**Sidewalk delivery robot**

**Who needs it**
- City parks departments and public campuses, which buy by tender, want meals and parcels carried between buildings without a van.
- It drives itself among pedestrians, and their own workshops maintain it.

**Load**
- 62 litres under lock, 150 kg payload.
- Takes a 400 x 300 mm Euro crate, 220 mm high, upright.
- Staff can open it without power.
- A closing cover presses a finger with 150 N at most.

**Driving**
- At least 12 km/h on the flat.
- An 18-hour working day with 40 km of driving and mixed loads on one charge. Recharges unattended in the other six hours.
- Fully loaded, climbs a 15° slope and stands on it, wet or dry, also without power.
- Climbs 30 mm kerb edges at walking pace. Keeps 60 mm of ground clearance when loaded.
- Turns round on a path 1 m wide, and can shift sideways to let a wheelchair pass.

**Size and mass**
- At most 800 mm long and 800 mm wide, whatever the wheels are doing, and 850 mm high.
- At most 80 kg empty.

**Safety**
- Sees people on all sides and shows passers-by what it is about to do.
- A bystander can stop it by hand. That stop must not depend on software.
- Can be pushed away by hand when it has failed.

**Environment and service**
- IP65, -10 to 40 °C, outdoors all year.
- Each side of the body can be replaced without disturbing the others.

**Volume and maker**
- 200 a year.
- The maker is a mid-sized builder of special vehicles. In house or at regular suppliers it has casting, moulding and forming of plastics, machining, printing, welding, sheet and tube work, forging, coating, and electronics assembly.

## Design

**What the pavement asks**

I aim at 60 kg empty but size everything for 70, so 220 kg with the load. On 15° that pulls back with 220 x 9.81 x sin 15° = 559 N. On 250 mm tyres this is 17.5 Nm a wheel, and about 19 with rolling resistance. On the flat each wheel carries 540 N. The load's middle lies about 550 mm up. On a 15° side slope its weight line moves 147 mm, inside a half track of 217 mm.

**Wheels that can stand across**

Shifting sideways rules out skid steering. With a wheelbase of 416 and a track of 434 mm it would also drag each tyre almost as far sideways as it rolls in a turn on the spot. Steering two wheels like a car cannot shift sideways either. So all four wheels steer, ±90°.

Motors on the chassis would need shafts with joints that work at 90°. I put a gearless motor in each hub instead: 15 Nm rated, 30 peak, 500 W. 500 W / 15 Nm = 33 rad/s, which is 15 km/h. The hub runs on a 6004 and a 6903 bearing, 43.5 mm apart, with the tyre's middle between them.

The steering axis passes through the tyre's middle, so the tyre sweeps a circle of only 125 mm radius. An axis 84 mm further inboard would sweep about 160 mm. The small circle leaves room between the wheels for a tub 166 mm wide, with 9 mm to the tyre.

Turning a standing tyre takes about 2/3 x 0.8 x 540 N x 0.025 m = 7 Nm, if the contact patch is 50 mm wide. A 0.19 Nm servo through a 40:1 planetary and a 28/56 spur pair gives 0.19 x 80 x 0.8 = 12 Nm. A side force of 0.8 x 540 = 432 N at the ground, 329 mm below the middle of the kingpin bearings, puts 142 Nm on them. Over their 31 mm spacing that is 4.6 kN, against roughly 7 kN static for a 7005. A pin in an arc slot stops the steering at 92°.

On a rigid frame one wheel would hang free on uneven paving. Each wheel therefore gets two parallel wishbones, 38 mm long and 40 apart, inside a yoke that turns with it. It has 4.6 mm of droop and 21 of bump. The 35 N/mm spring gives up 8 mm of that bump to the full load.

At full bump the spring gives 210 + 35 x 20.7 = 935 N, and the rubber stop adds an estimated 1.4 kN. That force acts some 68 mm from the damper and bends each of the yoke's two cheeks with 80 Nm. At the upper pivot hole this is about 117 MPa in 6 mm 6061 plate, against a yield of 240. A side force of 432 N at the same moment makes it about 163.

Each hub holds a spring-applied brake that closes without power. It holds 30 Nm, or 240 N at the tyre. Four give 960 N against 559. If the uphill pair skids in the wet, the downhill pair gives 480 N and the skidding tyres need add only 80. One disc in a 90 mm brake gives about 10 Nm, too little for 17.5, so there are three. Once it slips, I let it give only 24 Nm, because by my estimate about 26 would pitch the empty robot over in a hard stop. Brakes scatter more than that, so I order 24 as the most that any of them gives in slipping, new or worn, and 18 as the least. At rest the weakest then hold 18 x 30/24 = 22.5 Nm: four give 720 N against 559, but in the wet a downhill pair gives only 360 and the skidding tyres must add 199. Tipping, also on a descent, and the longer stop have to be tested.

**Pack below, crate above**

Five hours of driving at 150 W and 13 of waiting at 45 W take 1,335 Wh. At -10 °C about 80% of a pack's charge is usable, so 30 Ah at 48 V, 1,440 Wh, would give only 1,152. I take 40 Ah: 13 x 8 cells of 3.6 V and 5 Ah hold 1,872 Wh and give 1,498 in the cold. Five across, six high and four long, they fill 109 x 130 x 283 mm of a case of 118 x 140 x 400. Lithium cells must not be charged below 0 °C, so a 100 W film in the case first warms the pack's 10 kg to 5 °C. From -10 °C that takes 10 kg x 1 kJ/kgK x 15 K = 150 kJ, about half an hour. Laid flat on the deck with the electronics above it, the pack would still take 118 mm and raise the robot's top from 752 to about 870 mm, over the limit. It goes into the tub between the wheels, with a small battery for the brakes ahead of it.

A 5 mm aluminium deck carries the four steering cases. The welded tub below and two Z-shaped bearers above stiffen it. The bearers and two pillars hold the cargo floor, and most of the electronics lie in the 92 mm between. The bin is 486 x 500 mm outside, with a smaller neck that leaves 429 x 331 clear inside the seal. Body and neck hold 55 + 8 = 63 litres.

The lid needs 1.3 kg x 9.81 x 0.24 m = 3 Nm. A 300 N actuator on a lever of at least 29 mm gives 8.7, and opens it in about 3 s. Goosenecks hide the hinges under the roof. Rain that passes the lid's seam falls into a channel round the neck, which four hoses drain into the wheel wells.

**Making 200 a year**

Injection moulds for panels this large would serve too few pieces. Most covers are vacuum formed from 3 mm ABS and polycarbonate, which asks for open shapes and generous radii; front and rear share tools. The side panels, curved almost only one way, are cut flat and bent hot. Only small pieces with fine detail are injection moulded: lamp lenses, wheel covers and caps. The bin is rotationally moulded, as its body is wider than its mouth. Flat and bent metal is laser cut. Carriers, wishbones and steering cases are milled from 6061, with related bores finished in one set-up. Kingpins and axles are turned from 42CrMo4.

I buy motors, brakes, servos, bearings, dampers, batteries, drivers, computer, lidar and cameras.

**Cables, assembly, service**

Each wheel's cable leaves through the hollow axle, climbs the yoke to a plug and passes the hollow kingpin. Half a metre of free loop then takes the twist. Two red buttons in series, one on the nose and one at the tail, each break the supply of the brake coils and the drives' torque enable by wire.

Steering cases go on the deck first, then yokes, hubs, tub and batteries. Bearers, electronics, floor, bin and top frame follow, then the covers. Each wall hangs on two screws under the deck and two that the open lid uncovers. Both batteries come down with the belly plate.

**Against the brief**

- Volume, crate: met, 63 litres to the rim, 429 x 331 mm opening, 294 mm deep against 220; the hook locks the lid.
- Payload 150 kg: the springs keep 13 mm of bump; floor, bearers and deck have still to be calculated and load tested.
- Speed: met, 15 km/h against 12.
- Day of 18 h and 40 km: to be tested, above all in the cold; my estimate leaves 40% spare in mild weather and 12% at -10 °C. If mixed loads average half, driving at full load takes about 45 + 105 x 220/145 = 204 W, and such a day 5 x 204 + 13 x 45 = 1,605 Wh: enough in mild weather, but at -10 °C it falls short. The 45 W also leave out 20 W that hold the brakes open, and computer, display, sensors and light strips alone are rated at 59 W. At that rate a mixed day takes 5 x 184 + 13 x 59 = 1,687 Wh, too much for the cold: the computer must sleep while it waits, or the pack must grow.
- Recharge: missed until there is a docking station. On the robot's side 40 Ah at 10 A is four hours plus the tail, through strips at the rear, and at -10 °C half an hour of warming comes first. How the station guides the robot in, presses on the strips and stays dead until then has to be worked out.
- Climbing 15° loaded: only on peak torque, since 19 Nm exceeds the rated 15. How long the motors bear it, and the grip in the wet, are to be tested. If that is too short for the buyer's longest slope, which I have to ask for, they must be rated for 19 Nm.
- Standing on 15°: met dry; wet to be tested, with the brakes at their weakest. The uphill tyres carry only some 430 N, so their 199 N ask a grip of nearly 0.5; if the wet gives less, the brakes' least torque must rise. The brake's supplier must confirm its torque.
- 30 mm kerb: the edge asks 540 N x 0.081 m = 44 Nm. The wheel's 30 and the other axle's push, 240 N x 0.095 m = 23, cover it. To be tested, at walking pace only; the chassis is not built to strike a kerb at speed.
- Clearance: met, 83 mm loaded, 70 at full bump, against 60.
- Turning: met, an 816 mm circle on a 1 m path. Sideways: met, all four wheels turn 90°.
- Size: met, 720 mm long over the stop buttons, 560 wide, 684 with wheels across, 752 high, against 800, 800 and 850.
- Mass: met by estimate. The pieces add up to about 71 kg against 80, over my aim and 1 kg over the 70 I size for, which adds 0.5% to the loads; to be weighed.
- Sight and signals: lidar, a depth camera, four small cameras, a display and lamps are fitted; coverage to be tested.
- Stop by hand: met from both ends, by wire. With a button at the rear alone, someone in front would have to reach round the robot, so a second one sits on the nose.
- Pushing: missed when the wheels stand askew. A key switch lifts the brakes once the stop buttons are released. A flat pack or a failed 24 V supply would leave them shut, so they have a battery of their own: 25.6 V x 1.5 Ah = 38 Wh feed the four coils, 91 W at that voltage, for about 25 minutes, and for fewer in the cold. This battery has no heater and takes no charge below 0 °C, so after a push in lasting frost it must be filled in a warm workshop. The key has off in the middle and springs back to it from push when let go, so that the robot neither runs off downhill nor starts to drive. But the steering is dead while it is pushed, so it rolls only the way its wheels stand. Each steering drive needs a hand release; where that parts the motor from the kingpin, and how a hand reaches it with the covers on, has to be worked out.
- Opening without power: not shown. A key and a wire free the latch, and about 20 N at the front edge lift the lid against its actuator, but it lies flush and still needs a grip.
- Finger force: met by estimate at the front and along most of each side, with about 75 N at 100 mm from the hinge axis. Missed within 50 mm of that axis, where the lever is so short that it can pass 150 N; to be tested there. A rubber apron must keep fingers out of that part of the seam; how it folds as the lid turns, clear of the goosenecks and the rain channel, has to be worked out.
- IP65 and temperature: to be tested; the many seams are the risk, and the heat of the closed-in electronics at 40 °C has to be worked out. Outdoors all year: missed with bare ABS, which turns brittle in the sun; the sheet needs an ASA or acrylic top layer, and the wheel covers and caps must be moulded in ASA.
- Sides replaced singly: met, four screws free each wall.
- 200 a year: the processes suit it, but the machining hours for 800 wheel corners are still to be added up.

**Before it meets pedestrians**

The model that follows has no docking station, no hand release for the steering, no grip on the lid, no rubber apron at the lid's hinges and no sunproof plastic in place of its bare ABS. All five hold up its release.

design.py (build123d, millimetres) builds the pieces and their assembly, and ends with product, the parts list, where each made piece names the folder of its shop programs. Its other words: bodies: what moves as one, the first standing still; joins: how the copies of a body hold; joints: a tree, each at 0 in the pose drawn; stops: copies that meet at the end of a range; loops: pins that close a linkage; couples: gears, screws, belts and cables; rolls: how it runs on the floor; springs: their two ends; cables: drawn only; order: each copy with the way it comes from, and how far; show: about six seconds of the product at work; along: threaded on before the wire is fixed; carries: the load of its use; yearly: how many are made in a year; spec: the ratings, loads, sizes and flows of such a product; drives: what moves each axis; tools: tool points with their payload; tolerances: datums, sizes and fits that matter, by piece. Part 1 of 4:

FILE: design.py
"""Sidewalk delivery robot: four driven, steered and sprung wheels under a locked 62 litre bin. The nose points to -y."""

import contextvars
import functools
import math

from build123d import *


# Body
LENGTH, WIDTH, HEIGHT = 710, 560, 715
SIDE_Y, FLANK_R, FLANK_TURN, CORNER_R = 240, 260, 8, 70  # in plan: a flat side, a flank, a corner, then the bowed end
WAIST_Z, LEAN_R, TUCK = 400, 2300, 1  # the wall is an arc above the waist and tucks in below it
WALL, GLUE, BUTT, SEAM = 3, 0.2, 0.1, 1
LAP = WALL + GLUE  # bands, window and aprons are bonded behind the white panels
SEAM_Y = 245
RIM_Z, SHELL_Z, RIM_TOP, RIM_T = 273, 285, 296, 6
BROW_Z, BAND_Z, ROOF_Z, BAND_LAP = 614, 637, 679, 14
BROW_X = (240, 268)  # the band narrows round the front corners
SKIRT_Z, SKIRT_HALF, SKIRT_R, ARCH_Y, ARCH_SLOPE, ARCH_R = 103, 57, 10, 90, 80, 132
STRIP_Z, STRIP_HIGH, STRIP_LOW, STRIP_STEP, STRIP_HALF, STRIP_T = 316, 35, 16, (-55, -20), 242, 0.5
APRON_Z, APRON_HALF, APRON_FILLET, CURL_Z, CURL_R = 92, 154, 22, 185, 270
POCKET_HALF, POCKET_Z, POCKET_R, POCKET_DEPTH, POCKET_SLOPE, POCKET_TILT = 115, 158, 30, 6, 55, 16
WINDOW_W, WINDOW_H, WINDOW_Z, WINDOW_R, WINDOW_LAP = 446, 93, 435, 15, 9
DOT_X, DOT_Z, DOT_PITCH, DOT_SIZE, DOT_R, DOT_ROWS, DOT_PLAY = 213, 402, (8.7, 11.2), (6.2, 7.4), 1.6, (7, 6, 5, 4, 3, 2), 0.35
SLOT_W, SLOT_H, SLOT_Z, SLOT_BEAD = 152, 44, 639, 1.5
LIGHT_Z, LIGHT_H, FRONT_LIGHT, SIDE_LIGHT = 671, 8, 230, 466
EYE_D, FRONT_EYE, EYE_Z = 12, (104, 645), 654
ROOF_R, ROOF_BOND = 24, 0.15
PLINTH_Y, PLINTH_W, PLINTH_R, PLINTH_H, PLINTH_DRAFT = -234, 132, 28, 16, 20
LIDAR_Y, DOME_D, DOME_Z = -250, 46, 752
LID_FRONT, LID_REAR, LID_Z, LID_GAP, LID_SIDE_GAP = -150, 280, 687, 2.5, 1.5
LID_PANEL, LID_PANEL_R, LID_PANEL_H = (360, 320), 40, 2.5

# Running gear. In a corner's own frame x points outboard from the kingpin; in a wheel's, z does.
WHEELBASE, TRACK, TYRE_R, TYRE_W = 416, 434, 125, 66
GROOVES, GROOVE_W, GROOVE_DEPTH, GROOVE_START, ZIGZAG, ZIGZAG_DEPTH = 26, 1.6, 1.8, 24, 1.5, 1.2
SEAT_R, TYRE_BORE, FLANGE_R, BEAD, HUB_FACE = 84, 160, 92, 26, 32  # the tyre is stretched 5% onto its seat
DISC_R, DISC_TOP, DISC_WALL, CAP_D = 86, 51, 2.2, 46
CAP_LEGS, CAP_LEG_TURN, CAP_WALL, CAP_PLAY, BARB, BARB_Z = 3, 16, 1.3, 0.15, 0.5, 40
PRY_NOTCH, CAP_LEG_TAPER = (5, 1.5), 4
GATE_FLAT = 0.4  # a flat on the cap's rim keeps the gate's vestige off the wheel cover
FIT, SEAT_FIT, SLIP, SPIGOT_PLAY = 0.02, 0.012, 0.04, 0.12  # interference of a press fit and of a bearing's seat; play of a small and of a large sliding fit

# Hub motor
DRUM_R, HUB_WALL, HUB_SCREW_R, HUB_SCREWS = 75, 27, 79.5, 6
NOSE_D, NOSE_Z, NOSE_TIP, NOSE_ROOM = 14, 37.5, 43, (25, 35)
BACK_Z, BACK_DISH, BACK_WEB, BACK_BOSS, BACK_RECESS = -31, (68, -25), -19, 26, (69, -22)
WELL_R, WELL_Z, HUB_RECESS, HUB_BULGE, BRAKE_ROOM = 78, (-13, 21), (100, 160, 2), 34, (94, 31)
ORING_Z, ORING_W, ORING_DEPTH = -22.5, 2.7, 1.55  # groove for an O-ring 146 x 2
INNER_BEARING, INNER_BEARING_Z = (20, 42, 12), -19  # 6004
OUTER_BEARING, SHIM, END_FLOAT = (17, 30, 7), (17.2, 21, 0.9), 0.1  # 6903
AXLE_SEAL = (25, 35, 5)
AXLE_D, AXLE_END, AXLE_STEP, AXLE_FLATS, AXLE_BORE, AXLE_HOLLOW = 20, -57.5, -51, 16, 8.5, (10, 26)
AXLE_SCREW, AXLE_WASHER, TORQUE_PLATE, PLATE_SINK, FLATS_PLAY = (10, 16), (10.5, 30, 2.5), (26, 38, 6), 4, 0.12
COLLAR_D, COLLAR_Z, LEAD_WAY, LEAD_SLOTS, LEAD_OUT = 26, (-7, 3), 8, [(-48, -27), (-13, 2)], -44  # the cable leaves the axle sideways, between the wishbones
AXLE_KEY, AXLE_KEY_Z = (6, 6, 18), 14  # DIN 6885 A
STATOR_R, STATOR_BORE, STATOR_Z, COIL_R = 68.5, 96, (-12, 14), (50, 64)
SPIDER_BORE, SPIDER_HUB, SPIDER_WEB, SPIDER_LIP, SPIDER_NOTCH = 22, (34, 23), (-5, -2), 1.5, (9, 40)
BRAKE_D, BRAKE_END, BRAKE_SCREW_R, BRAKE_HEX, HEX_Z = 90, 30, 37, 46, 17
BRAKE_DISC, BRAKE_DISC_T, BRAKE_DISC_Z = 82, 2, (18.5, 22, 25.5)

# Suspension
INNER_X, LINK, PIVOT_Z = -84, 38, (106, 146)
OUTER_X = INNER_X + LINK
DROOP, BUMP = 7, 33
YOKE_W, CHEEK_T, CHEEK_R, ARM_Z, ARM_END = 62, 6, 11, (278, 292), -94
CHEEK_TAPER, CHEEK_KNEE = 9, 182  # the leg widens toward the tyre with the bending that the links put into it
ARM_POCKET, ARM_POCKET_X = (34, 28, 9), -42
WEB_X, WEB_T, WEB_Z, WEB_SCREWS, ARM_SCREWS = -49, 10, (198, 260), (208, 229, 250), (-28, -52)
PIN_D, BUSH_D, BUSH_L, BUSH_FLANGE = 8, 10, 9, (15, 1)
WISHBONE_W, WISHBONE_GAP, WISHBONE_H, WISHBONE_BAR = 59.8, 41, 16, 7
CARRIER_W, CARRIER_R, LUG_R, CLEVIS, CLEVIS_Z = 40, 10, 9, 12.4, 160
DAMPER_LOW, DAMPER_TOP = Vector(-68, 171), Vector(-76, 285)
SPRING_WIRE, SPRING_D, SPRING_COILS, SPRING_SEAT, SPRING_PRELOAD, COLLAR_THREAD = 4.5, 29, 8, 20, 6, 19  # 35 N/mm: the rated load takes 8 of the 21 mm
PISTON_Z, DAMPER_END, ROD_D, BUMP_STOP = (-50, -44), -62, 7, (15, 22)
CHANNEL, CLIP_AT, CLIP_REACH, CLIP_T, WHEEL_CABLE, WHEEL_PLUG = (12, 10), (-74, 236), 13, 1.2, 7, (15, 198, 248)  # the wheel cable's way up the cheek and through the arm

# Steering. In a case's own frame y points from the kingpin to the motor.
STEER, STEER_STOP = 90, 92
MODULE, GEAR_TEETH, PINION_TEETH, BACKLASH, PLANETARY = 1.5, 56, 28, 0.1, 40
MOTOR_Y = MODULE * (GEAR_TEETH + PINION_TEETH) / 2
KING_BEARING, KING_BEARING_Z, KING_SEAL = (25, 47, 12), (308, 339), (30, 47, 6)  # 7005
KING_PILOT, KING_FLANGE, KING_FLANGE_Z, KING_SCREW_R, KING_BORE, KING_TOP, KING_NECK = 22, 54, 300, 21, 14, 368, (20, 360)
KING_KEY, KING_KEY_Z = (8, 7, 14), 330  # DIN 6885 A
KING_MOUTH, CABLE_PLUG_Z = 2.5, (320, 330)
TEETH_Z, GEAR_HUB, GEAR_FLOAT, GEAR_HOLES, STOP_R, STOP_D = (323, 335), 35, 0.3, (15, 28), 33, 6
CASE_D, CASE_EAR, CASE_NOSE, CASE_FLOOR, CASE_TOP, COVER_TOP, SHOULDER_D = 98, 17, 56, 322, 336, 352, 41
NOSE_POCKET, NOSE_POCKET_Y = (48, 38, 16), 68
GEAR_RECESS, ARC_POCKET, CASE_POCKET, COVER_POCKET = (74, 4), (36, 17), (35, 110, 14), (135, 270, 6.5)  # the pockets: start, sweep and depth
SPIGOT_D, SPIGOT_H, RECESS_D, RECESS_Z = 66, 4, 58, 301
CASE_BOLTS, CASE_DOWELS = [(x, y) for y in (-37, 37) for x in (-37, 37)], [(-26.5, 44), (26.5, 44)]
DOWEL_D, DOWEL_ZONE = 4, 0.02
DOWEL_TIGHT, DOWEL_SLIDE = DOWEL_D - FIT, DOWEL_D + SLIP / 2  # reamers for the case and for its cover
MOTOR_D, MOTOR_FLANGE, MOTOR_HOLES, MOTOR_PILOT, MOTOR_SHAFT, MOTOR_TOP = 42, (48, 6), 19, 32, 12, 488
ENCODER_D, ENCODER_EARS = 56, 33

# Frame
SHEET, THIN, BELLY_EDGE = 3, 2, 0.3
DECK_Z, DECK_T = 298, 5
DECK_TOP = DECK_Z + DECK_T
TUB_X, TUB_Y, TUB_Z, TUB_T, TUB_LIPS, TUB_SCREW_X, BELLY_SCREW_X = 83, 310, 98, 1.5, (60.5, 110), 94.5, 68.5
TUB_SCREW_Y, BELLY_SCREW_Y = (-298, -276, -254, -152, -50, 50, 152, 254, 276, 298), range(-294, 295, 98)
TUB_WASHER = (5.5, 18, 2)  # ISO 7094: holds the tub's flange flat up to its bend
BATTERY, BATTERY_SCREWS, GASKET_T, GASKET_GAP, GASKET_RIM, GASKET_HOLE = (118, 400, 140), (45, 170), 1.5, 1, 10, 10.5
BRAKE_BATTERY, BRAKE_BATTERY_Y, BRAKE_BATTERY_HOLES = (84, 48, 90), -236, 30
BEARER_Y, BEARER_L, BEARER_LIP, BEARER_SCREWS, BEARER_PORTS, BEARER_PORT = 140, 510, 26, (-235, -122, 122, 235), (-150, -55, 55, 150), (58, 46, 345)
FLOOR_Z, FLOOR, FLOOR_SCREW_X, BIN_SCREWS = 395, (440, 430), 180, [(x, y) for y in (-50, 195) for x in (-150, 150)]
POST, POST_X, POST_Y, POST_HOLES = 14, 135, 289, (420, 560)
BAY_Z = (398, 584)
CLEAT_W, CLEAT_FOOT, CLEAT_LEG, CLEAT_HOLE = 30, 25, 30, 16
CLEAT_SIDE, CLEAT_END, STAY_X, STAY_HOLE, STAY_KNEE = (60, 125), 168, 196, 180, 10
ROOF_CLEAT, ROOF_CLEAT_HOLE, ROOF_CLEAT_FRONT, ROOF_CLEAT_REAR = (13, 41), 32, (100, -304), (80, 268)
TOP_INSET, TOP_Y, TOP_TONGUE = 8.5, (-180, 286), (166, 318)
LEAD_PORT, LEAD_PORT_D, TOP_PORT_D = (0, 245), 44, 20
PROP_X, DECK_GAP, DECK_SEAL, LIP_HALF, LIP_T = 88, 3, 4, 6, 1.5
GUTTER, DAM = [(26, -131), (26, -172), (247, -172), (247, 276), (155, 276), (155, 248), (55, 248), (55, 279)], (5, 6)  # half of the rain channel's outer edge
GUTTER_DRAINS, HOSE_OUT, HOSE_D, HOSE_Z, HOSE_PORT_D, SPOUT = (236, (-158, 225)), (256, 284), 9, 664, 12, 14
DECK_VALVES, BELLY_VALVE_Y, VALVE_D = (110, 322), 280, 10

# Bin and lid
BIN, BIN_R, BIN_SHOULDER, BIN_WALL, BIN_EDGE, BIN_DRAFT = (486, 500), 50, 645, 3, 10, 1
NECK, NECK_Y, NECK_TOP, NECK_CAP, NECK_PLAY, FLASHING = (444, 346), 63, 699, 8, 4, (11, 7)
BIN_RIB, BIN_DRAIN, BIN_DRAIN_D = (420, 40, 4), (195, -95), 16
LID_FRAME_T, LID_FRAME_Y, LID_TABS, LID_RING, LID_TAPE = 4, (-143, 270), (44, 310), (-8, 13), (12, 2)
SEAL_W, SEAL_GRIP, SEAL_BULB = 10, 6, 9.5
LID_FRAME_Z = HEIGHT - WALL - LID_TAPE[1] - LID_FRAME_T
HINGE, HINGE_T, GOOSENECK, GOOSENECK_W, GOOSENECK_TURN, HINGE_HEAD, HINGE_SCREWS, LID_OPEN = Vector(306, 700), 10, 44, 16, (185, 260), (240, 695), (247, 263), 80
CRANK_TURN, RAM_FOOT_Z, EYE_W, END_PLAY, SHOULDER, HINGE_BUSH = 228, 500, 9.6, 0.2, 6, 8
BLOCK, BLOCK_BEVEL, BLOCK_PIVOT, BLOCK_SCREWS, SHOULDER_SINK = (24, (-24, 8), 24), 3, 18, 6.5, 5.6
HOOK, HOOK_REACH, HOOK_RAMP, HOOK_OPEN, STRIKER_Y = Vector(-140, 664), 26, 3, 26, -141
RELEASE_EYE, SHEATH_D, SHEATH_AT = Vector(-5, 11.3), 5, (4.5, -190)

# Electrics
SPACER, UNIT_FOOT = 10, 3.5
POWER_BOARD, POWER_AT, CONTROL_BOARD, CONTROL_AT, BOARD_T, BOARD_EDGE, BOARD_R = (150, 96), (0, 62), (130, 96), (0, -62), 1.6, 5, 3
LAMP_BOARD, LAMP_AT, LAMP_Y, LAMP_SCREWS = (70, 84), (186, 426), -326, [(165, 456), (205, 390)]
DRIVER, DRIVER_AT, DRIVER_HOLES = (97, 150, 31), [(185, 0), (-185, 0)], (36, 70)
CONVERTER, CONVERTER_AT, CONVERTER_HOLES = (74, 74, 32), [(70, -205), (-70, -205)], 43
BREAKER_AT, CONTACTOR_AT, SWITCHGEAR_HOLES, SPEAKER_AT = (-70, 200), (70, 200), 30, (0, -327)
COMPUTER, COMPUTER_Z, COMPUTER_HOLES, DISPLAY, DISPLAY_HOLES = (130, 96, 36), 532, (50, 36), (256, 64, 38), (105, 20)
CAMERA, CAMERA_Y, CAMERA_HOLES = (124, 29, 26), -328, 47.5
LIDAR, LIDAR_HOLES, LIDAR_SPACER_D, ANTENNAS = 65, (24, 18), 12, [(135, -235), (-135, -235)]
CONTROLS, CONTROL_HOLE = [(-165, 590), (165, 590), (165, 530), (0, 602)], 22.5  # stop button, key switch, charge socket, release lock
NOSE_STOP = (165, 560)  # the second stop button, for people in front
DOCK, DOCK_R, DOCK_Z, DOCK_SCREWS, DOCK_GRIP = (120, 56, 40), 8, 225, 48, 14.5
CONTACT, CONTACT_PITCH, CONTACT_SINK, CONTACT_SCREWS = (80, 12, 10), 26, 4, 20
DOCK_POCKET, DOCK_POST = (62, 46, 26), (7, 40, 6)
POWER_PLUGS = {
    "battery +": (-54, 34), "to contactor": (-32, 34), "from contactor": (32, 34), "battery -": (54, 34), "charge": (-9, 38), "dock": (10, 38), "left driver": (64, -2), "right driver": (-64, -2),
    "steering 1": (34, -39), "steering 2": (-34, -39), "steering 3": (54, -39), "steering 4": (-54, -39), "24 V": (14, -39), "12 V": (-14, -39), "bus": (0, -39), "precharge": (16, -2),
}
CONTROL_PLUGS = {
    "right lamp": (-48, -41), "front light": (-34, -41), "speaker": (-20, -41), "computer": (-3, -41), "servo": (14, -41), "24 V": (32, -41), "left lamp": (48, -41),
    "rear light": (-48, 41), "stop": (-34, 41), "precharge": (-20, 41), "bus": (-3, 41), "contactor": (14, 41), "actuator": (36, 41),
    "left driver": (57, 16), "left light": (57, -14), "right driver": (-57, 16), "right light": (-57, -14),
    "left brakes": (57, -1), "right brakes": (-57, -1), "key": (-19, 30), "nose stop": (44, -29),
}
LAMP_PLUG = (160, 442)
DRIVER_FUSE, FUSE_PEG, DRIVER_POLES = (48.5, 4), 2.4, 7.2  # XT60


def shared(function):
    """A shape that several pieces use: built once, apart from the builder that asks for it."""
    return functools.cache(functools.wraps(function)(lambda *sizes: contextvars.Context().run(function, *sizes)))


def sin(a):
    return math.sin(math.radians(a))


def cos(a):
    return math.cos(math.radians(a))


def tan(a):
    return math.tan(math.radians(a))


FLANK = Vector(WIDTH / 2 - FLANK_R, SIDE_Y)
CORNER = FLANK + Vector(cos(FLANK_TURN), sin(FLANK_TURN)) * (FLANK_R - CORNER_R)
SAG = LENGTH / 2 - CORNER_R - CORNER.Y
BOW = Vector(0, CORNER.Y - (CORNER.X**2 - SAG**2) / (2 * SAG))
BOW_R = LENGTH / 2 - BOW.Y
BOW_TURN = math.degrees(math.atan2(CORNER.X, CORNER.Y - BOW.Y))
KNEE_Z = WAIST_Z - LEAN_R * sin(TUCK)
LOW = (Align.CENTER, Align.CENTER, Align.MIN)
HIGH = (Align.CENTER, Align.CENTER, Align.MAX)
HALF_TURN = Rot(0, 0, 180)
FRONT = Plane.XZ  # sketches on it read (x, z) and extrude toward the nose
SIDE = Plane.YZ  # sketches on it read (y, z) and extrude toward +x


def at(point, way=(0, 0, 1)):
    """A place whose z axis points the given way."""
    return Plane(origin=point, z_dir=way).location


def grid(xs, ys):
    return [(x, y) for y in ys for x in xs]


def both(v):
    return (v, -v)


def wall_at(z, inset=0):
    """Half width and slope of the wall's face that lies inset behind the skin, at height z."""
    radius = LEAN_R - inset
    slope = max(math.degrees(math.asin((z - WAIST_Z) / radius)), -TUCK)
    return WIDTH / 2 - LEAN_R + radius * cos(slope) - (z - WAIST_Z - radius * sin(slope)) * tan(slope), slope


def on_side(y, z, inset=0, upright=False):
    """A place on the +x wall: z points out of it, y up it."""
    x, slope = wall_at(z, inset)
    return Plane((x, y, z), (0, 1, 0), (1, 0, 0) if upright else (cos(slope), 0, sin(slope))).location


def on_front(x, z, inset=0, upright=False):
    """The same on the bowed front."""
    half, slope = wall_at(z, inset)
    radius = BOW_R - WIDTH / 2 + half
    turn, slope = math.degrees(math.asin(x / radius)), 0 if upright else slope
    return Plane((x, -BOW.Y - radius * cos(turn), z), (cos(turn), sin(turn), 0), (sin(turn) * cos(slope), -cos(turn) * cos(slope), sin(slope))).location


def hull(profile):
    """The solid that the edges of the +x wall's section enclose when they run round the plan."""
    faces = []
    for edge in profile:
        half = [Face.extrude(Pos(0, -SIDE_Y) * edge, (0, 2 * SIDE_Y, 0))]
        edge = Pos(0, SIDE_Y) * edge
        for centre, turn in ((FLANK, FLANK_TURN), (CORNER, 90 - BOW_TURN - FLANK_TURN), (BOW, 2 * BOW_TURN)):
            half.append(Face.revolve(edge, turn, Axis(centre, (0, 0, 1))))
            edge = edge.rotate(Axis(centre, (0, 0, 1)), turn)
        half += [face.mirror(Plane.YZ) for face in half[1:3]]
        faces += half + [face.rotate(Axis.Z, 180) for face in half]
    level = ShapeList(e for f in faces for e in f.edges() if e.bounding_box().size.Z < 1e-4).group_by(Axis.Z, tol_digits=2)
    return Solid(Shell(faces + [Face(Wire(level[0])), Face(Wire(level[-1]))])).fix()


def wall_point(z, inset):
    return Vector(wall_at(z, inset)[0], 0, z)


@shared
def body(inset, low=60, high=700):
    """The body's outer shape, inset all round."""
    knee = wall_point(KNEE_Z + inset * sin(TUCK), inset)
    return hull([Edge.make_line(wall_point(low, inset), knee), Edge.make_three_point_arc(knee, wall_point(WAIST_Z, inset), wall_point(high, inset))])


@shared
def plan(z, inset):
    """The body's outline at height z, laid on z = 0."""
    x = wall_at(z, inset)[0]
    return hull([Edge.make_line((x, 0, -1), (x, 0, 0))]).faces().sort_by(Axis.Z)[-1]


@shared
def curled(inset):
    """The lower body, which curls under toward the floor."""
    centre = wall_point(CURL_Z, 0) + Vector(-cos(TUCK), 0, sin(TUCK)) * CURL_R
    arc = [centre + Vector(cos(a), 0, -sin(a)) * (CURL_R - inset) for a in (34, 20, TUCK)]
    return hull([Edge.make_three_point_arc(*arc), Edge.make_line(arc[2], wall_point(KNEE_Z - 10, inset))])


@shared
def apron_body(inset):
    """The curled body with the apron's pocket pressed in."""
    face = Plane((0, -LENGTH / 2 + 10, POCKET_Z), (1, 0, 0), (0, -cos(POCKET_TILT), -sin(POCKET_TILT)))
    rings = []
    for depth in (-12, 20):
        grow = (inset - LAP) / cos(POCKET_SLOPE) - depth * tan(POCKET_SLOPE)
        rings.append(face.offset(-depth) * Pos(0, -100) * RectangleRounded(2 * (POCKET_HALF + grow), 200 + 2 * grow, POCKET_R + grow))
    return curled(inset) - (loft(rings, ruled=True) - curled(inset + POCKET_DEPTH))


@shared
def roof_body(inset):
    """Roof and lid as one shape, with the plinth and the lid's raised panel."""
    x, slope = wall_at(HEIGHT - ROOF_R, LAP + ROOF_R)
    arc = [Vector(x, 0, HEIGHT - ROOF_R) + Vector(cos(a), 0, sin(a)) * (ROOF_R - inset) for a in (slope, 45, 90)]
    top = HEIGHT - inset
    with BuildPart() as roof:
        add(hull([Edge.make_three_point_arc(wall_point(ROOF_Z - 12, LAP + inset), wall_point(ROOF_Z, LAP + inset), arc[0]), Edge.make_three_point_arc(*arc)]))
        for y, size, radius, height, draft, (crest, root) in (
            (PLINTH_Y, (PLINTH_W, PLINTH_W), PLINTH_R, PLINTH_H, PLINTH_DRAFT, (6, 3)),
            ((LID_FRONT + LID_REAR) / 2, LID_PANEL, LID_PANEL_R, LID_PANEL_H, 62, (8, 5)),
        ):
            shrink = inset * tan(45 - draft / 2)
            with BuildSketch(Plane.XY.offset(top)), Locations((0, y)):
                RectangleRounded(size[0] - 2 * shrink, size[1] - 2 * shrink, radius - shrink)
            extrude(amount=height, taper=draft)
            edges = roof.edges().filter_by(lambda e: abs(e.center().Y - y) < size[1] / 2 + 1 and abs(e.center().X) < size[0] / 2 + 1)
            fillet(edges.filter_by_position(Axis.Z, top + height - 0.01, top + height + 0.01), crest - inset)
            edges = roof.edges().filter_by(lambda e: abs(e.center().Y - y) < size[1] / 2 + 1 and abs(e.center().X) < size[0] / 2 + 1)
            fillet(edges.filter_by_position(Axis.Z, top - 0.01, top + 0.01), root + inset)
    return roof.part


def block(x, y, z):
    """A box between three pairs of limits."""
    return Solid.make_box(*(abs(b - a) for a, b in (x, y, z)), Plane((min(x), min(y), min(z))))


def skin(inset, x, y, z):
    """One wall's thickness of the body, within limits."""
    return (body(inset) & block(x, y, z)) - body(inset + WALL, 50, 710)


ACROSS, NOSE, FLANKS = both(WIDTH), (-LENGTH, -SEAM_Y - SEAM / 2), both(SEAM_Y - SEAM / 2)


def dots(side):
    """The lamp's stepped cluster, as (x, z)."""
    return [(side * (DOT_X - column * DOT_PITCH[0]), DOT_Z + row * DOT_PITCH[1]) for row, count in enumerate(DOT_ROWS) for column in range(count)]


@shared
def brow_outline():
    end = BROW_X[0] + (BROW_X[1] - BROW_X[0]) * (ROOF_Z - BROW_Z) / (BAND_Z - BROW_Z)
    with BuildSketch() as brow:
        Polygon((-BROW_X[0], BROW_Z), (BROW_X[0], BROW_Z), (end, ROOF_Z), (-end, ROOF_Z), align=None)
        fillet(brow.vertices().group_by(Axis.Y)[0], 30)
    return brow.sketch


@shared
def window_outline(lap=0):
    return Pos(0, WINDOW_Z) * RectangleRounded(WINDOW_W + 2 * lap, WINDOW_H + 2 * lap, WINDOW_R + lap)


def make_front_panel():
    with BuildPart() as panel:
        add(skin(0, ACROSS, NOSE, (SHELL_Z, BAND_Z)))
        extrude([FRONT * brow_outline().face(), FRONT * window_outline().face()], LENGTH, dir=(0, -1, 0), mode=Mode.SUBTRACT)
        with Locations(on_front(*NOSE_STOP)):
            Cylinder(CONTROL_HOLE / 2, 20, mode=Mode.SUBTRACT)
    return panel.part


def make_rear_panel():
    """Drawn facing the front, like all pieces of the tail."""
    with BuildPart() as panel:
        add(skin(0, ACROSS, NOSE, (SHELL_Z, BAND_Z)))
        with Locations([on_front(x, z) for x, z in CONTROLS]):
            Cylinder(CONTROL_HOLE / 2, 20, mode=Mode.SUBTRACT)
    return panel.part


@shared
def skirt_outline(top, grow=0):
    """The side's outline as (y, z): level over the wheels, arching down to the skirt between them."""
    half = [(SKIRT_HALF + grow * tan(ARCH_SLOPE / 2), SKIRT_Z - grow), (ARCH_Y + grow * tan(ARCH_SLOPE / 2), SHELL_Z - grow), (FLANKS[0], SHELL_Z - grow), (FLANKS[0], top)]
    with BuildSketch() as side:
        Polygon(*half, *[(-y, z) for y, z in reversed(half)], align=None)
        fillet(side.vertices().filter_by(lambda v: abs(v.X) < 2 * ARCH_Y and v.Y > RIM_Z - 1), ARCH_R - grow)
        fillet(side.vertices().group_by(Axis.Y)[0], SKIRT_R + grow / 2)
    return side.sketch


def make_side_panel():
    with BuildPart() as panel:
        add(skin(0, (0, WIDTH), both(SEAM_Y), (SKIRT_Z - 1, BAND_Z)))
        extrude(SIDE * skirt_outline(BAND_Z + 1), WIDTH, dir=(1, 0, 0), mode=Mode.INTERSECT)
    return panel.part


def make_arch_rim():
    with BuildPart() as rim:
        with BuildSketch():
            add(skirt_outline(RIM_TOP, SHELL_Z - RIM_Z))
            add(skirt_outline(BAND_Z, RIM_Z - SHELL_Z), mode=Mode.SUBTRACT)
        extrude(amount=RIM_T)
    return rim.part


def astride(middle):
    return middle - LIP_HALF, middle + LIP_HALF


@shared
def make_seam_strip():
    """Closes the seam from behind, and steps in behind the bands. Lip strips are drawn as their neighbours press them flat"""
    step = BROW_Z - BAND_LAP
    with BuildPart() as strip:
        for inset, z in ((WALL, (DECK_TOP, step)), (LAP + WALL, (step - LIP_T, ROOF_Z - LIP_HALF - SEAM))):
            add((body(inset, 50, 710) & block((0, WIDTH), astride(-SEAM_Y), z)) - body(inset + LIP_T, 40, 720))
        add((body(WALL, 50, 710) & block((0, WIDTH), astride(-SEAM_Y), (step - LIP_T, step))) - body(LAP + WALL + LIP_T, 40, 720))
    return strip.part


def make_side_strip():
    with BuildPart() as strip:
        with BuildSketch():
            Polygon((-STRIP_HALF, 0), (STRIP_HALF, 0), (STRIP_HALF, STRIP_LOW), (STRIP_STEP[1], STRIP_LOW), (STRIP_STEP[0], STRIP_HIGH), (-STRIP_HALF, STRIP_HIGH), align=None)
            fillet(vertices(), 1.5)
        extrude(amount=STRIP_T)
    return strip.part


@shared
def arch_outline():
    """What is cut from the apron for the +x wheel, as (x, z)."""
    with BuildSketch() as arch:
        Polygon((APRON_HALF, APRON_Z - 20), (WIDTH / 2 + 20, APRON_Z - 20), (WIDTH / 2 + 20, RIM_Z), (APRON_HALF, RIM_Z), align=None)
        fillet(arch.vertices().group_by(Axis.Y)[-1].sort_by(Axis.X)[0], APRON_FILLET)
    return arch.sketch


@shared
def make_front_apron():
    with BuildPart() as apron:
        add(apron_body(LAP) & block(ACROSS, NOSE, (APRON_Z, RIM_TOP)))
        add(apron_body(LAP + WALL), mode=Mode.SUBTRACT)
        extrude([FRONT * arch_outline().face(), FRONT * arch_outline().face().mirror(Plane.YZ)], LENGTH, dir=(0, -1, 0), mode=Mode.SUBTRACT)
    return apron.part


def make_rear_apron():
    with BuildPart() as apron:
        add(make_front_apron())
        with BuildSketch(FRONT), Locations((0, DOCK_Z)):
            RectangleRounded(DOCK[0] + 2, DOCK[1] + 2, DOCK_R + 1)
        extrude(amount=LENGTH, mode=Mode.SUBTRACT)
    return apron.part


def make_front_band():
    with BuildPart() as band:
        add(skin(LAP, ACROSS, NOSE, (BROW_Z - BAND_LAP, ROOF_Z)))
        with BuildSketch(FRONT):
            with Locations((0, SLOT_Z)):
                SlotOverall(SLOT_W, SLOT_H)
            with Locations((0, LIGHT_Z)):
                SlotOverall(FRONT_LIGHT, LIGHT_H)
        extrude(amount=LENGTH, mode=Mode.SUBTRACT)
        with Locations(on_front(*FRONT_EYE, LAP)):
            Cylinder(EYE_D / 2, 20, mode=Mode.SUBTRACT)
    return band.part


def make_rear_band():
    with BuildPart() as band:
        add(skin(LAP, ACROSS, NOSE, (BAND_Z - BAND_LAP, ROOF_Z)))
        with BuildSketch(FRONT), Locations((0, LIGHT_Z)):
            SlotOverall(FRONT_LIGHT, LIGHT_H)
        extrude(amount=LENGTH, mode=Mode.SUBTRACT)
        with Locations(on_front(0, EYE_Z, LAP)):
            Cylinder(EYE_D / 2, 20, mode=Mode.SUBTRACT)
    return band.part


def make_side_band():
    with BuildPart() as band:
        add(skin(LAP, (0, WIDTH), FLANKS, (BAND_Z - BAND_LAP, ROOF_Z)))
        with BuildSketch(on_side(0, LIGHT_Z, LAP)):
            SlotOverall(SIDE_LIGHT, LIGHT_H)
        extrude(amount=10, both=True, mode=Mode.SUBTRACT)
        with Locations(on_side(0, EYE_Z, LAP)):
            Cylinder(EYE_D / 2, 20, mode=Mode.SUBTRACT)
    return band.part


def make_display_window():
    with BuildPart() as window:
        add(skin(LAP, ACROSS, NOSE, (WINDOW_Z - WINDOW_H, WINDOW_Z + WINDOW_H)))
        extrude(FRONT * window_outline(WINDOW_LAP), LENGTH, dir=(0, -1, 0), mode=Mode.INTERSECT)
        with BuildSketch(FRONT), Locations(dots(1) + dots(-1)):
            RectangleRounded(*DOT_SIZE, DOT_R)
        extrude(amount=LENGTH, mode=Mode.SUBTRACT)
    return window.part


@shared
def roof_skin():
    return (roof_body(0) & block(ACROSS, both(LENGTH), (ROOF_Z + ROOF_BOND, DOME_Z))) - roof_body(WALL)


def make_roof():
    with BuildPart() as roof:
        add(roof_skin() & block(ACROSS, (-LENGTH, LID_FRONT), (ROOF_Z, DOME_Z)))
        with Locations((0, LIDAR_Y, HEIGHT)):
            Cylinder(DOME_D / 2 + 1, 2 * PLINTH_H, align=LOW, mode=Mode.SUBTRACT)
    return roof.part


def make_rear_roof():
    with BuildPart() as roof:
        add(roof_skin() & block(ACROSS, (-NOSE[1], LENGTH), (ROOF_Z, DOME_Z)))
        add(block(ACROSS, (LID_FRONT, LID_REAR), (LID_Z, DOME_Z)), mode=Mode.SUBTRACT)
    return roof.part


RAIL_Y = (LID_FRONT + SEAM, FLANKS[0])
RAIL_SECTION = [(wall_at(z, inset)[0], z) for inset, z in ((LAP + WALL, ROOF_Z + BUTT), (LAP, ROOF_Z + BUTT), (LAP, LID_Z), (LAP + WALL, LID_Z))]


def make_roof_rail():
    """The roof's edge under the lid: a piece of its own, so that the side comes off with it"""
    with BuildPart() as rail:
        with BuildSketch(FRONT):
            Polygon(*RAIL_SECTION, align=None)
        extrude(amount=(RAIL_Y[1] - RAIL_Y[0]) / 2, both=True)
    return rail.part


def roof_lip(*zones):
    """Lip strip under the roof's skin, within these limits of x, y and z."""
    with BuildPart() as lip:
        add([block(*zone) for zone in zones])
        add(roof_body(WALL), mode=Mode.INTERSECT)
        add(roof_body(WALL + LIP_T), mode=Mode.SUBTRACT)
    return lip.part


def make_front_lip():
    return roof_lip((ACROSS, astride(LID_FRONT), (ROOF_Z, DOME_Z)), (ACROSS, (-LENGTH, LID_FRONT + LIP_HALF), astride(ROOF_Z)))


def make_rear_lip():
    return roof_lip((ACROSS, astride(LID_REAR), (ROOF_Z, DOME_Z)), (ACROSS, (SEAM_Y - LIP_HALF, LID_REAR + LIP_HALF), (ROOF_Z - LIP_HALF, LID_Z + LIP_HALF)))


def make_side_lip():
    return roof_lip(((0, WIDTH), both((RAIL_Y[1] - RAIL_Y[0]) / 2 - LIP_HALF), astride(LID_Z)))


def make_lid():
    with BuildPart() as lid:
        add(roof_skin())
        add(block(ACROSS, (LID_FRONT + LID_GAP, LID_REAR - LID_GAP), (LID_Z + LID_SIDE_GAP, DOME_Z)), mode=Mode.INTERSECT)
    return lid.part


@shared
def tyre_section(inset):
    """Half of the tyre's section as (r, z), its tread inset."""
    crown, shoulder, flank = (TYRE_R - inset, 0), (TYRE_R - 10 - inset * 0.8, 26 - inset * 0.6), (TYRE_R - 24, TYRE_W / 2 - inset)
    with BuildSketch() as section:
        with BuildLine():
            Spline(crown, shoulder, flank, tangents=((0, 1), (-1, 0)))
            TangentArc(flank, (FLANGE_R + 0.3, BEAD + 2.5), tangent=(-1, 0))
            Polyline((FLANGE_R + 0.3, BEAD + 2.5), (FLANGE_R + 0.3, BEAD), (TYRE_BORE / 2, BEAD), (TYRE_BORE / 2, 0))
            mirror(about=Plane.XZ)
        make_face()
    return Plane.XZ * section.sketch


def make_tyre():
    """Solid tyre, 10 x 2.5 inch, with a staggered herringbone tread whose grooves join in a zigzag round its middle."""
    step, first = 180 / GROOVES, 3
    with BuildPart() as groove:
        with BuildSketch(Plane.YZ.offset(TYRE_R - 24)):
            with BuildLine():
                ThreePointArc((-GROOVE_START, ZIGZAG), (0, 12), (22, 28.5))
            trace(line_width=GROOVE_W)
        extrude(amount=26)
        revolve(tyre_section(GROOVE_DEPTH), Axis.Z, mode=Mode.SUBTRACT)
    branch = groove.part.solids().sort_by(SortBy.VOLUME)[-1].rotate(Axis.Z, math.degrees(math.asin(GROOVE_START / TYRE_R)))
    knees = [Rot(0, 0, first + k * step) * FRONT.location * Pos(TYRE_R, ZIGZAG * (-1) ** k) * Rectangle(2 * ZIGZAG_DEPTH, GROOVE_W).face() for k in range(2 * GROOVES + 1)]
    zigzag = [loft(half, ruled=True) for half in (knees[: GROOVES + 1], knees[GROOVES:])]
    with BuildPart() as tyre:
        revolve(tyre_section(0), Axis.Z)
        for hand, start in ((branch, first), (branch.mirror(Plane.XY), first + step)):
            with PolarLocations(0, GROOVES, start):
                add(hand, mode=Mode.SUBTRACT)
        add(zigzag, mode=Mode.SUBTRACT)
    return tyre.part


DISC_SPHERE = (DISC_R**2 + (DISC_TOP - HUB_FACE) ** 2) / (2 * (DISC_TOP - HUB_FACE))


def dome(r, inset=0):
    """A point (r, z) of the wheel cover's dome."""
    return r, DISC_TOP - DISC_SPHERE + math.sqrt((DISC_SPHERE - inset) ** 2 - r**2)


# Features that many pieces share

PITCH = {3: 0.5, 4: 0.7, 5: 0.8, 6: 1, 8: 1.25, 10: 1.5}
CLEAR = {3: 3.4, 4: 4.5, 5: 5.5, 6: 6.6}
DRILL_POINT = 140
UP, DOWN = (0, 0, 1), (0, 0, -1)


@shared
def turned(*points):
    """The solid of revolution about z of an outline of (r, z)."""
    return Solid.revolve(Face(Wire.make_polygon([(r, 0, z) for r, z in points])), 360, Axis.Z)


def tube(bore, outside, low, high):
    return turned((bore / 2, low), (outside / 2, low), (outside / 2, high), (bore / 2, high))


def drilled(d, depth):
    """A blind hole from z = 0 downward, with the drill's point."""
    return turned((0, 0), (d / 2, 0), (d / 2, -depth), (0, -depth - d / 2 / tan(DRILL_POINT / 2)))


def tap_depths(d, grip):
    """How deep the thread and its drill go for a screw that grips so far."""
    return grip + 2 * PITCH[d], grip + 4 * PITCH[d]


def tapped(d, grip):
    """A blind tapped hole from z = 0 downward."""
    (full, deep), core = tap_depths(d, grip), (d - PITCH[d]) / 2
    return turned((0, 0), (d / 2, 0), (d / 2, -full), (core, -full), (core, -deep), (0, -deep - core / tan(DRILL_POINT / 2)))


def countersunk(d, depth):
    """A clearance hole from z = 0 downward for an ISO 10642 screw."""
    head, r = 1.12 * d, CLEAR[d] / 2
    return turned((0, 0), (head, 0), (r, r - head), (r, -depth), (0, -depth))


def cut(tool, places):
    """Takes the tool away from the part being built, at each place."""
    add([place * tool for place in places], mode=Mode.SUBTRACT)


def level(points, z, way=UP):
    return [at((x, y, z), way) for x, y in points]


def ring_of(radius, count, start=0):
    return [(radius * cos(start + 360 * k / count), radius * sin(start + 360 * k / count)) for k in range(count)]


def moved(points, by):
    return [(x + by[0], y + by[1]) for x, y in points]


def disc(d, x=0, y=0):
    return Face(Wire.make_circle(d / 2, Plane((x, y, 0))))


def pierce(d, points):
    """Takes round holes out of the sketch being built."""
    add([disc(d, x, y) for x, y in points], mode=Mode.SUBTRACT)


@shared
def folded(line, t, length):
    """Sheet of thickness t, bent to an inner radius t, along y. line: the sharp corners (x, z) of one face; the metal lies to its left."""
    points = [Vector(p) for p in line]
    ways = [(b - a).normalized() for a, b in zip(points, points[1:])]
    lefts = [Vector(-way.Y, way.X) for way in ways]
    other = [p + (a + b) * (t / (1 + a.dot(b))) for p, a, b in zip(points, lefts[:1] + lefts, lefts + lefts[-1:])]
    with BuildSketch() as section:
        add(Face(Wire.make_polygon(points + other[::-1])))
        for k in range(1, len(points) - 1):
            outer, inner = (points[k], other[k]) if ways[k - 1].cross(ways[k]).Z > 0 else (other[k], points[k])
            fillet(section.vertices().sort_by_distance(outer)[0], 2 * t)
            fillet(section.vertices().sort_by_distance(inner)[0], t)
    return Solid.extrude(Plane.XZ.offset(length / 2) * section.face(), (0, length, 0))


@shared
def key_slot(size, reach):
    """A parallel key with round ends, along z, standing out along +x to the given reach."""
    width, height, length = size
    return extrude(Plane.YZ.offset(reach - height) * SlotOverall(length, width, rotation=90), height)


@shared
def gear_outline(teeth):
    """Involute teeth of 20 degrees, one of them on +x."""
    pitch, base = MODULE * teeth / 2, MODULE * teeth / 2 * cos(20)
    involute = lambda r: math.sqrt(max(r**2 / base**2 - 1, 0)) - math.acos(min(base / r, 1))
    half = lambda r: math.degrees((math.pi * MODULE - 2 * BACKLASH) / (4 * pitch) + involute(pitch) - involute(r))
    spot = lambda r, a: Vector(r * cos(a), r * sin(a))
    radii, edges = (pitch - 1.25 * MODULE, pitch, pitch + MODULE), []
    for a in (360 * k / teeth for k in range(teeth)):
        rise, fall = [spot(r, a - half(r)) for r in radii], [spot(r, a + half(r)) for r in radii[::-1]]
        edges += [Edge.make_three_point_arc(*rise), Edge.make_line(rise[-1], fall[0]), Edge.make_three_point_arc(*fall), Edge.make_line(fall[-1], spot(radii[0], a + 360 / teeth - half(radii[0])))]
    return Face(Wire(edges))


# Hub motor

HUB_SCREW_AT, BRAKE_SCREW_AT = ring_of(HUB_SCREW_R, HUB_SCREWS, 30), ring_of(BRAKE_SCREW_R, 4, 45)
BRAKE_DISC_AT = [Pos(0, 0, z) for z in BRAKE_DISC_Z]
OUTER_BEARING_END = HUB_WALL + OUTER_BEARING[2]
INNER_BEARING_END = INNER_BEARING_Z + INNER_BEARING[2]
AXLE_KEY_REACH, HEX_BORE = SPIDER_BORE / 2 + 2.5, SPIDER_HUB[0] + 2


@shared
def hexagon(play=0):
    with BuildSketch() as outline:
        RegularPolygon(BRAKE_HEX / 2 + play, 6, major_radius=False)
        fillet(outline.vertices(), 3)
    return outline.face()


def make_hub_shell():
    """Rim and outer wall of the motor; its flange is the wheel's bright ring, and it bulges round the brake, whose discs a hexagon drives."""
    seat, room, well, bulge = (OUTER_BEARING[1] - FIT) / 2, NOSE_ROOM[0] / 2, SEAT_R - WELL_R, HUB_RECESS[0] / 2
    with BuildPart() as shell:
        add(turned(
            (2.5, NOSE_TIP), (NOSE_D / 2, NOSE_TIP), (NOSE_D / 2, NOSE_Z + 1), (NOSE_D / 2 + 1, NOSE_Z), (seat + 4, NOSE_Z), (seat + 7, HUB_BULGE),
            (bulge - 1, HUB_BULGE), (bulge, HUB_BULGE - 1), (bulge, HUB_FACE), (FLANGE_R - 1, HUB_FACE), (FLANGE_R, HUB_FACE - 1),
            (FLANGE_R, BEAD), (SEAT_R, BEAD), (SEAT_R, WELL_Z[1]), (WELL_R, WELL_Z[1] - well), (WELL_R, WELL_Z[0] + well), (SEAT_R, WELL_Z[0]), (SEAT_R, 1 - BEAD), (SEAT_R - 1, -BEAD),
            (DRUM_R + 0.5, -BEAD), (DRUM_R, 1 - BEAD), (DRUM_R, HUB_WALL), (seat + 0.5, HUB_WALL), (seat, HUB_WALL + 0.5),
            (seat, OUTER_BEARING_END), (room, OUTER_BEARING_END), (room, NOSE_ROOM[1]), (2.5, NOSE_ROOM[1]),
        ))
        add([tube(*HUB_RECESS[:2], HUB_FACE - HUB_RECESS[2], HUB_FACE), tube(BRAKE_HEX - 2, BRAKE_ROOM[0], HUB_WALL, BRAKE_ROOM[1])], mode=Mode.SUBTRACT)
        cut(tapped(4, 7), level(HUB_SCREW_AT, -BEAD, DOWN))
        extrude(Pos(0, 0, HEX_Z) * (hexagon() - disc(HEX_BORE)), BRAKE_ROOM[1] - HEX_Z, dir=UP)
        chamfer(shell.faces().filter_by(Plane.XY).sort_by_distance((HEX_BORE / 2, 0, HEX_Z))[0].outer_wire().edges(), 0.8)
    return shell.part


def make_hub_cover():
    """Inner wall of the motor and inner flange of the rim."""
    spigot, seat, seal = DRUM_R - SPIGOT_PLAY / 2, (INNER_BEARING[1] - FIT) / 2, AXLE_SEAL[1] / 2
    with BuildPart() as cover:
        add(turned(
            (seal + 0.5, BACK_DISH[1]), (BACK_DISH[0], BACK_DISH[1]), (BACK_DISH[0] + 6, BACK_Z), (FLANGE_R - 1, BACK_Z), (FLANGE_R, BACK_Z + 1), (FLANGE_R, -BEAD), (spigot, -BEAD),
            (spigot, BACK_WEB - 0.5), (spigot - 0.5, BACK_WEB), (BACK_BOSS, BACK_WEB), (BACK_BOSS, INNER_BEARING_END - 0.5), (BACK_BOSS - 0.5, INNER_BEARING_END), (seat + 0.5, INNER_BEARING_END),
            (seat, INNER_BEARING_END - 0.5), (seat, INNER_BEARING_Z), (seal, INNER_BEARING_Z), (seal, BACK_DISH[1] + 0.5),
        ))
        add(tube(2 * (DRUM_R - ORING_DEPTH), 2 * SEAT_R, ORING_Z - ORING_W / 2, ORING_Z + ORING_W / 2), mode=Mode.SUBTRACT)
        add(tube(2 * BACK_BOSS, 2 * BACK_RECESS[0], BACK_RECESS[1], BACK_WEB), mode=Mode.SUBTRACT)
        cut(tube(0, CLEAR[4], BACK_Z, -BEAD), level(HUB_SCREW_AT, 0))
    return cover.part


CARRIER_FACE, PLATE_SEAT, PLATE_GROOVE = OUTER_X + CARRIER_R, OUTER_X - CARRIER_R + PLATE_SINK, TORQUE_PLATE[0] + 0.2
PLATE_BACK, AXLE_SHOULDER = PLATE_SEAT - TORQUE_PLATE[2], HUB_WALL - END_FLOAT - SHIM[2]
AXLE_R, AXLE_SEAT, AXLE_TIP = (AXLE_D - SLIP / 2) / 2, (SPIDER_BORE + FIT) / 2, (OUTER_BEARING[0] - SLIP / 2) / 2
AXLE_OUTLINE = (
    (0, AXLE_END), (AXLE_R - 0.5, AXLE_END), (AXLE_R, AXLE_END + 0.5), (AXLE_R, COLLAR_Z[0]), (COLLAR_D / 2, COLLAR_Z[0]), (COLLAR_D / 2, COLLAR_Z[1]), (AXLE_SEAT, COLLAR_Z[1]), (AXLE_SEAT, AXLE_SHOULDER - 0.5),
    (AXLE_SEAT - 0.5, AXLE_SHOULDER), (AXLE_TIP, AXLE_SHOULDER), (AXLE_TIP, OUTER_BEARING_END - 0.5), (AXLE_TIP - 0.5, OUTER_BEARING_END), (0, OUTER_BEARING_END),
)
AXLE_BORE_DEPTH, AXLE_GRIP = COLLAR_Z[1] - AXLE_END - 1, PLATE_BACK - AXLE_WASHER[2] + AXLE_SCREW[1] - AXLE_END
AXLE_WINDOW, POTTING_Z = (AXLE_D + 0.2, AXLE_FLATS, 4), (LEAD_SLOTS[1][0] - 9, LEAD_SLOTS[1][0] - 1)


def make_axle():
    """Hollow and slotted for the cable. Both inner rings slide on: the end screw (40 N m) clamps the inboard one, spacer, carrier and torque plate; a shim backs the other against inward thrust."""
    with BuildPart() as axle:
        add(turned(*AXLE_OUTLINE))
        for hole in (drilled(AXLE_BORE, AXLE_BORE_DEPTH), tapped(AXLE_SCREW[0], AXLE_GRIP)):
            cut(hole, [at((0, 0, AXLE_END), DOWN)])
        cut(drilled(*AXLE_HOLLOW), [Pos(0, 0, OUTER_BEARING_END)])
        for low, high in LEAD_SLOTS:
            with BuildSketch(FRONT), Locations((0, (low + high) / 2)):
                SlotOverall(high - low, LEAD_WAY, rotation=90)
            extrude(amount=-AXLE_D, mode=Mode.SUBTRACT)
        cut(key_slot(AXLE_KEY, AXLE_KEY_REACH), [Pos(0, 0, AXLE_KEY_Z)])
        cut(block(both(AXLE_D), ((AXLE_FLATS - FLATS_PLAY) / 2, AXLE_D), (AXLE_END, AXLE_STEP)), [Pos(), HALF_TURN])
    return axle.part


def make_torque_plate():
    """Lies in the carrier's groove and takes the torque of motor and brake from the axle's flats."""
    with BuildPart() as plate:
        with BuildSketch():
            RectangleRounded(*TORQUE_PLATE[:2], 1.5)
            RectangleRounded(*AXLE_WINDOW, mode=Mode.SUBTRACT)
        extrude(amount=TORQUE_PLATE[2])
    return plate.part


def keyed(width, reach, low, high):
    return block((0, reach), both(width / 2), (low, high))


def make_stator():
    """Wound stack of 18 teeth with Hall sensors."""
    with BuildPart() as stator:
        add(tube(STATOR_BORE, 2 * STATOR_R, *STATOR_Z))
        with BuildSketch(Plane.XY.offset(STATOR_Z[0])), PolarLocations(STATOR_R, 18):
            Rectangle(8, 3)
        extrude(amount=STATOR_Z[1] - STATOR_Z[0], mode=Mode.SUBTRACT)
        with BuildSketch(Plane.XY.offset(STATOR_Z[0] - 5)), PolarLocations(sum(COIL_R) / 2, 18, 10):
            RectangleRounded(COIL_R[1] - COIL_R[0], 15, 3)
        extrude(amount=STATOR_Z[1] - STATOR_Z[0] + 10)
    return stator.part


SPIDER_R, SPIDER_TOP, SPIDER_DISH = (STATOR_BORE - SPIGOT_PLAY / 2) / 2, STATOR_Z[1] + SPIDER_LIP, BRAKE_D + 1
SPIDER_RIM = ((SPIDER_R - 0.5, SPIDER_WEB[0]), (SPIDER_R, SPIDER_WEB[0] + 0.5), (SPIDER_R, STATOR_Z[1]), (STATOR_BORE / 2 + SPIDER_LIP, STATOR_Z[1]), (STATOR_BORE / 2 + SPIDER_LIP, SPIDER_TOP))
SPIDER_NOSE = ((SPIDER_HUB[0] / 2 - 0.5, SPIDER_HUB[1]), (SPIDER_HUB[0] / 2, SPIDER_HUB[1] - 0.5), (SPIDER_HUB[0] / 2, SPIDER_TOP))

SPIDER_SEAT = (((COLLAR_D + 1) / 2, SPIDER_WEB[0]), ((COLLAR_D + 1) / 2, COLLAR_Z[1]), (SPIDER_BORE / 2 + 0.5, COLLAR_Z[1]), (SPIDER_BORE / 2, COLLAR_Z[1] + 0.5), (SPIDER_BORE / 2, SPIDER_HUB[1]))


def make_stator_spider():
    """Keyed and pressed onto the axle. The stack is bonded to its rim, the brake lies in its dish, and the leads pass its notch."""
    with BuildPart() as spider:
        add(turned(*SPIDER_RIM, *SPIDER_NOSE[::-1], *SPIDER_SEAT[::-1]))
        add([tube(SPIDER_HUB[0], SPIDER_DISH, SPIDER_WEB[1], SPIDER_TOP), keyed(AXLE_KEY[0], AXLE_KEY_REACH + 0.3, SPIDER_WEB[0], SPIDER_HUB[1])], mode=Mode.SUBTRACT)
        with BuildSketch(Plane.XY.offset(SPIDER_WEB[0])), Locations((0, sum(SPIDER_NOTCH) / 2)):
            SlotCenterToCenter(SPIDER_NOTCH[1] - SPIDER_NOTCH[0], LEAD_WAY, rotation=90)
        extrude(amount=SPIDER_WEB[1] - SPIDER_WEB[0] + 1, mode=Mode.SUBTRACT)
        cut(tube(0, CLEAR[4], *SPIDER_WEB), level(BRAKE_SCREW_AT, 0))
    return spider.part


def make_magnet_ring():
    """20 magnets in a steel ring."""
    with BuildPart() as rotor:
        add(tube(2 * STATOR_R + 1.4, 2 * DRUM_R - 0.1, STATOR_Z[0] - 1, STATOR_Z[1] + 1))
        with BuildSketch(Plane.XY.offset(STATOR_Z[0] - 1)), PolarLocations(STATOR_R, 20):
            Rectangle(6, 2)
        extrude(amount=STATOR_Z[1] - STATOR_Z[0] + 2, mode=Mode.SUBTRACT)
    return rotor.part


def make_brake_magnet():
    """Coil, springs, armature, the two plates between the discs and the counter plate in one, with the air gap set by its maker."""
    with BuildPart() as brake:
        add(tube(SPIDER_HUB[0] + SPIGOT_PLAY, BRAKE_D, SPIDER_WEB[1], BRAKE_END))
        add(tube(0, BRAKE_HEX + 10, HEX_Z - 1, BRAKE_END), mode=Mode.SUBTRACT)
        cut(tube(0, BRAKE_DISC + 1, -0.05, BRAKE_DISC_T + 0.05), BRAKE_DISC_AT)
        cut(tube(0, 4, 0, 9), level(BRAKE_SCREW_AT, SPIDER_WEB[1]))
    return brake.part


def make_brake_disc():
    """Floats on the shell's hexagon."""
    with BuildPart() as lining:
        extrude(disc(BRAKE_DISC) - hexagon(SLIP), BRAKE_DISC_T, dir=UP)
    return lining.part


def make_encoder_head():
    with BuildPart() as head:
        add(block((-43, -31), both(9), (INNER_BEARING_END - 6, SPIDER_WEB[0])))
    return head.part


WELL, WELL_FLOOR = CAP_D / 2, NOSE_TIP + DISC_WALL
CAP_R = WELL - CAP_PLAY
CAP_LEG = ((CAP_R, WELL_FLOOR + 3), (CAP_R + 0.1, BARB_Z), (WELL + BARB, BARB_Z - 0.55), (CAP_R - 0.2, BARB_Z - 2.5), (CAP_R - CAP_WALL + 0.25, BARB_Z - 2.5), (CAP_R - CAP_WALL, WELL_FLOOR + 3))


def at_legs(outline, turn):
    """An outline of (r, z), turned so far about z at each of the cap's legs."""
    sector = Solid.revolve(Face(Wire.make_polygon([(r, 0, z) for r, z in outline])), turn, Axis.Z)
    return [sector.rotate(Axis.Z, 360 * (k + 0.5) / CAP_LEGS - turn / 2) for k in range(CAP_LEGS)]


@shared
def tapered_legs(outline):
    """The same with flat flanks that close toward the tip, so that the mould's halves shut on a slope."""
    root, half = WELL_FLOOR + 3, CAP_R * sin(CAP_LEG_TURN / 2)
    tip = half - (root - HUB_FACE) * tan(CAP_LEG_TAPER)
    wedge = extrude(SIDE * Polygon((-tip, HUB_FACE), (tip, HUB_FACE), (half, root), (-half, root), align=None), CAP_D)
    return [leg & wedge.rotate(Axis.Z, 360 * (k + 0.5) / CAP_LEGS) for k, leg in enumerate(at_legs(outline, 2 * CAP_LEG_TURN))]


def make_wheel_cover():
    """A dome with a well in its middle for the screw and the cap, whose legs pass its floor and catch under its wall."""
    with BuildPart() as cover:
        with BuildSketch(Plane.XZ):
            with BuildLine():
                edge, under = (DISC_R, HUB_FACE + 1), (DISC_R - 4.5, HUB_FACE + 0.6)
                ThreePointArc(dome(WELL + 0.1), dome(50), edge)
                Polyline(edge, (DISC_R, HUB_FACE), (under[0] + 0.5, HUB_FACE), under)
                ThreePointArc(under, dome(50, DISC_WALL), dome(WELL + DISC_WALL, DISC_WALL))
                Polyline(dome(WELL + DISC_WALL, DISC_WALL), (WELL + DISC_WALL - 0.2, BARB_Z), (WELL + 0.05, BARB_Z), (WELL, NOSE_TIP), (CLEAR[5] / 2, NOSE_TIP), (CLEAR[5] / 2, WELL_FLOOR), (WELL, WELL_FLOOR), dome(WELL + 0.1))
            make_face()
        revolve(axis=Axis.Z)
        add(at_legs(((WELL - 3, NOSE_TIP), (WELL, NOSE_TIP), (WELL, WELL_FLOOR), (WELL - 3, WELL_FLOOR)), CAP_LEG_TURN + 4), mode=Mode.SUBTRACT)
    return cover.part


def make_centre_cap():
    """Stands on its skirt, which is slit beside three barbed legs; a blade in the notch between two of them lifts it."""
    inner = CAP_R - CAP_WALL
    with BuildPart() as cap:
        with BuildSketch(Plane.XZ):
            with BuildLine():
                ThreePointArc(dome(0), dome(12), dome(CAP_R))
                Polyline(dome(CAP_R), (CAP_R, WELL_FLOOR + 3), (CAP_R - 0.05, WELL_FLOOR), (inner + 0.05, WELL_FLOOR), (inner, WELL_FLOOR + 3), dome(inner, 1.5))
                ThreePointArc(dome(inner, 1.5), dome(12, 1.5), dome(0, 1.5))
                Line(dome(0, 1.5), dome(0))
            make_face()
        revolve(axis=Axis.Z)
        add(at_legs(((inner - 1, NOSE_TIP), (WELL, NOSE_TIP), (WELL, WELL_FLOOR + 3), (inner - 1, WELL_FLOOR + 3)), CAP_LEG_TURN + 8), mode=Mode.SUBTRACT)
        add(tapered_legs(CAP_LEG))
        cut(block((CAP_R - PRY_NOTCH[1], WELL), both(PRY_NOTCH[0] / 2), (NOSE_TIP, DISC_TOP)), [Rot(0, 0, 360 / CAP_LEGS)])
        split(bisect_by=SIDE.offset(CAP_R - GATE_FLAT), keep=Keep.BOTTOM)
    return cap.part


# Suspension

ARM_MID = sum(ARM_Z) / 2
CHEEK_PINS = [(INNER_X, z) for z in PIVOT_Z] + [(DAMPER_TOP.X, DAMPER_TOP.Y)]
CHEEK_SCREWS = [(WEB_X, z) for z in WEB_SCREWS] + [(x, ARM_MID) for x in ARM_SCREWS]
CARRIER_PINS = [(OUTER_X, z) for z in PIVOT_Z]
KING_SCREW_AT = ring_of(KING_SCREW_R, 4, 45)
SHORT_PIN, LONG_PIN, PIN_GRIP = YOKE_W, YOKE_W + 2 * CHEEK_T, 10
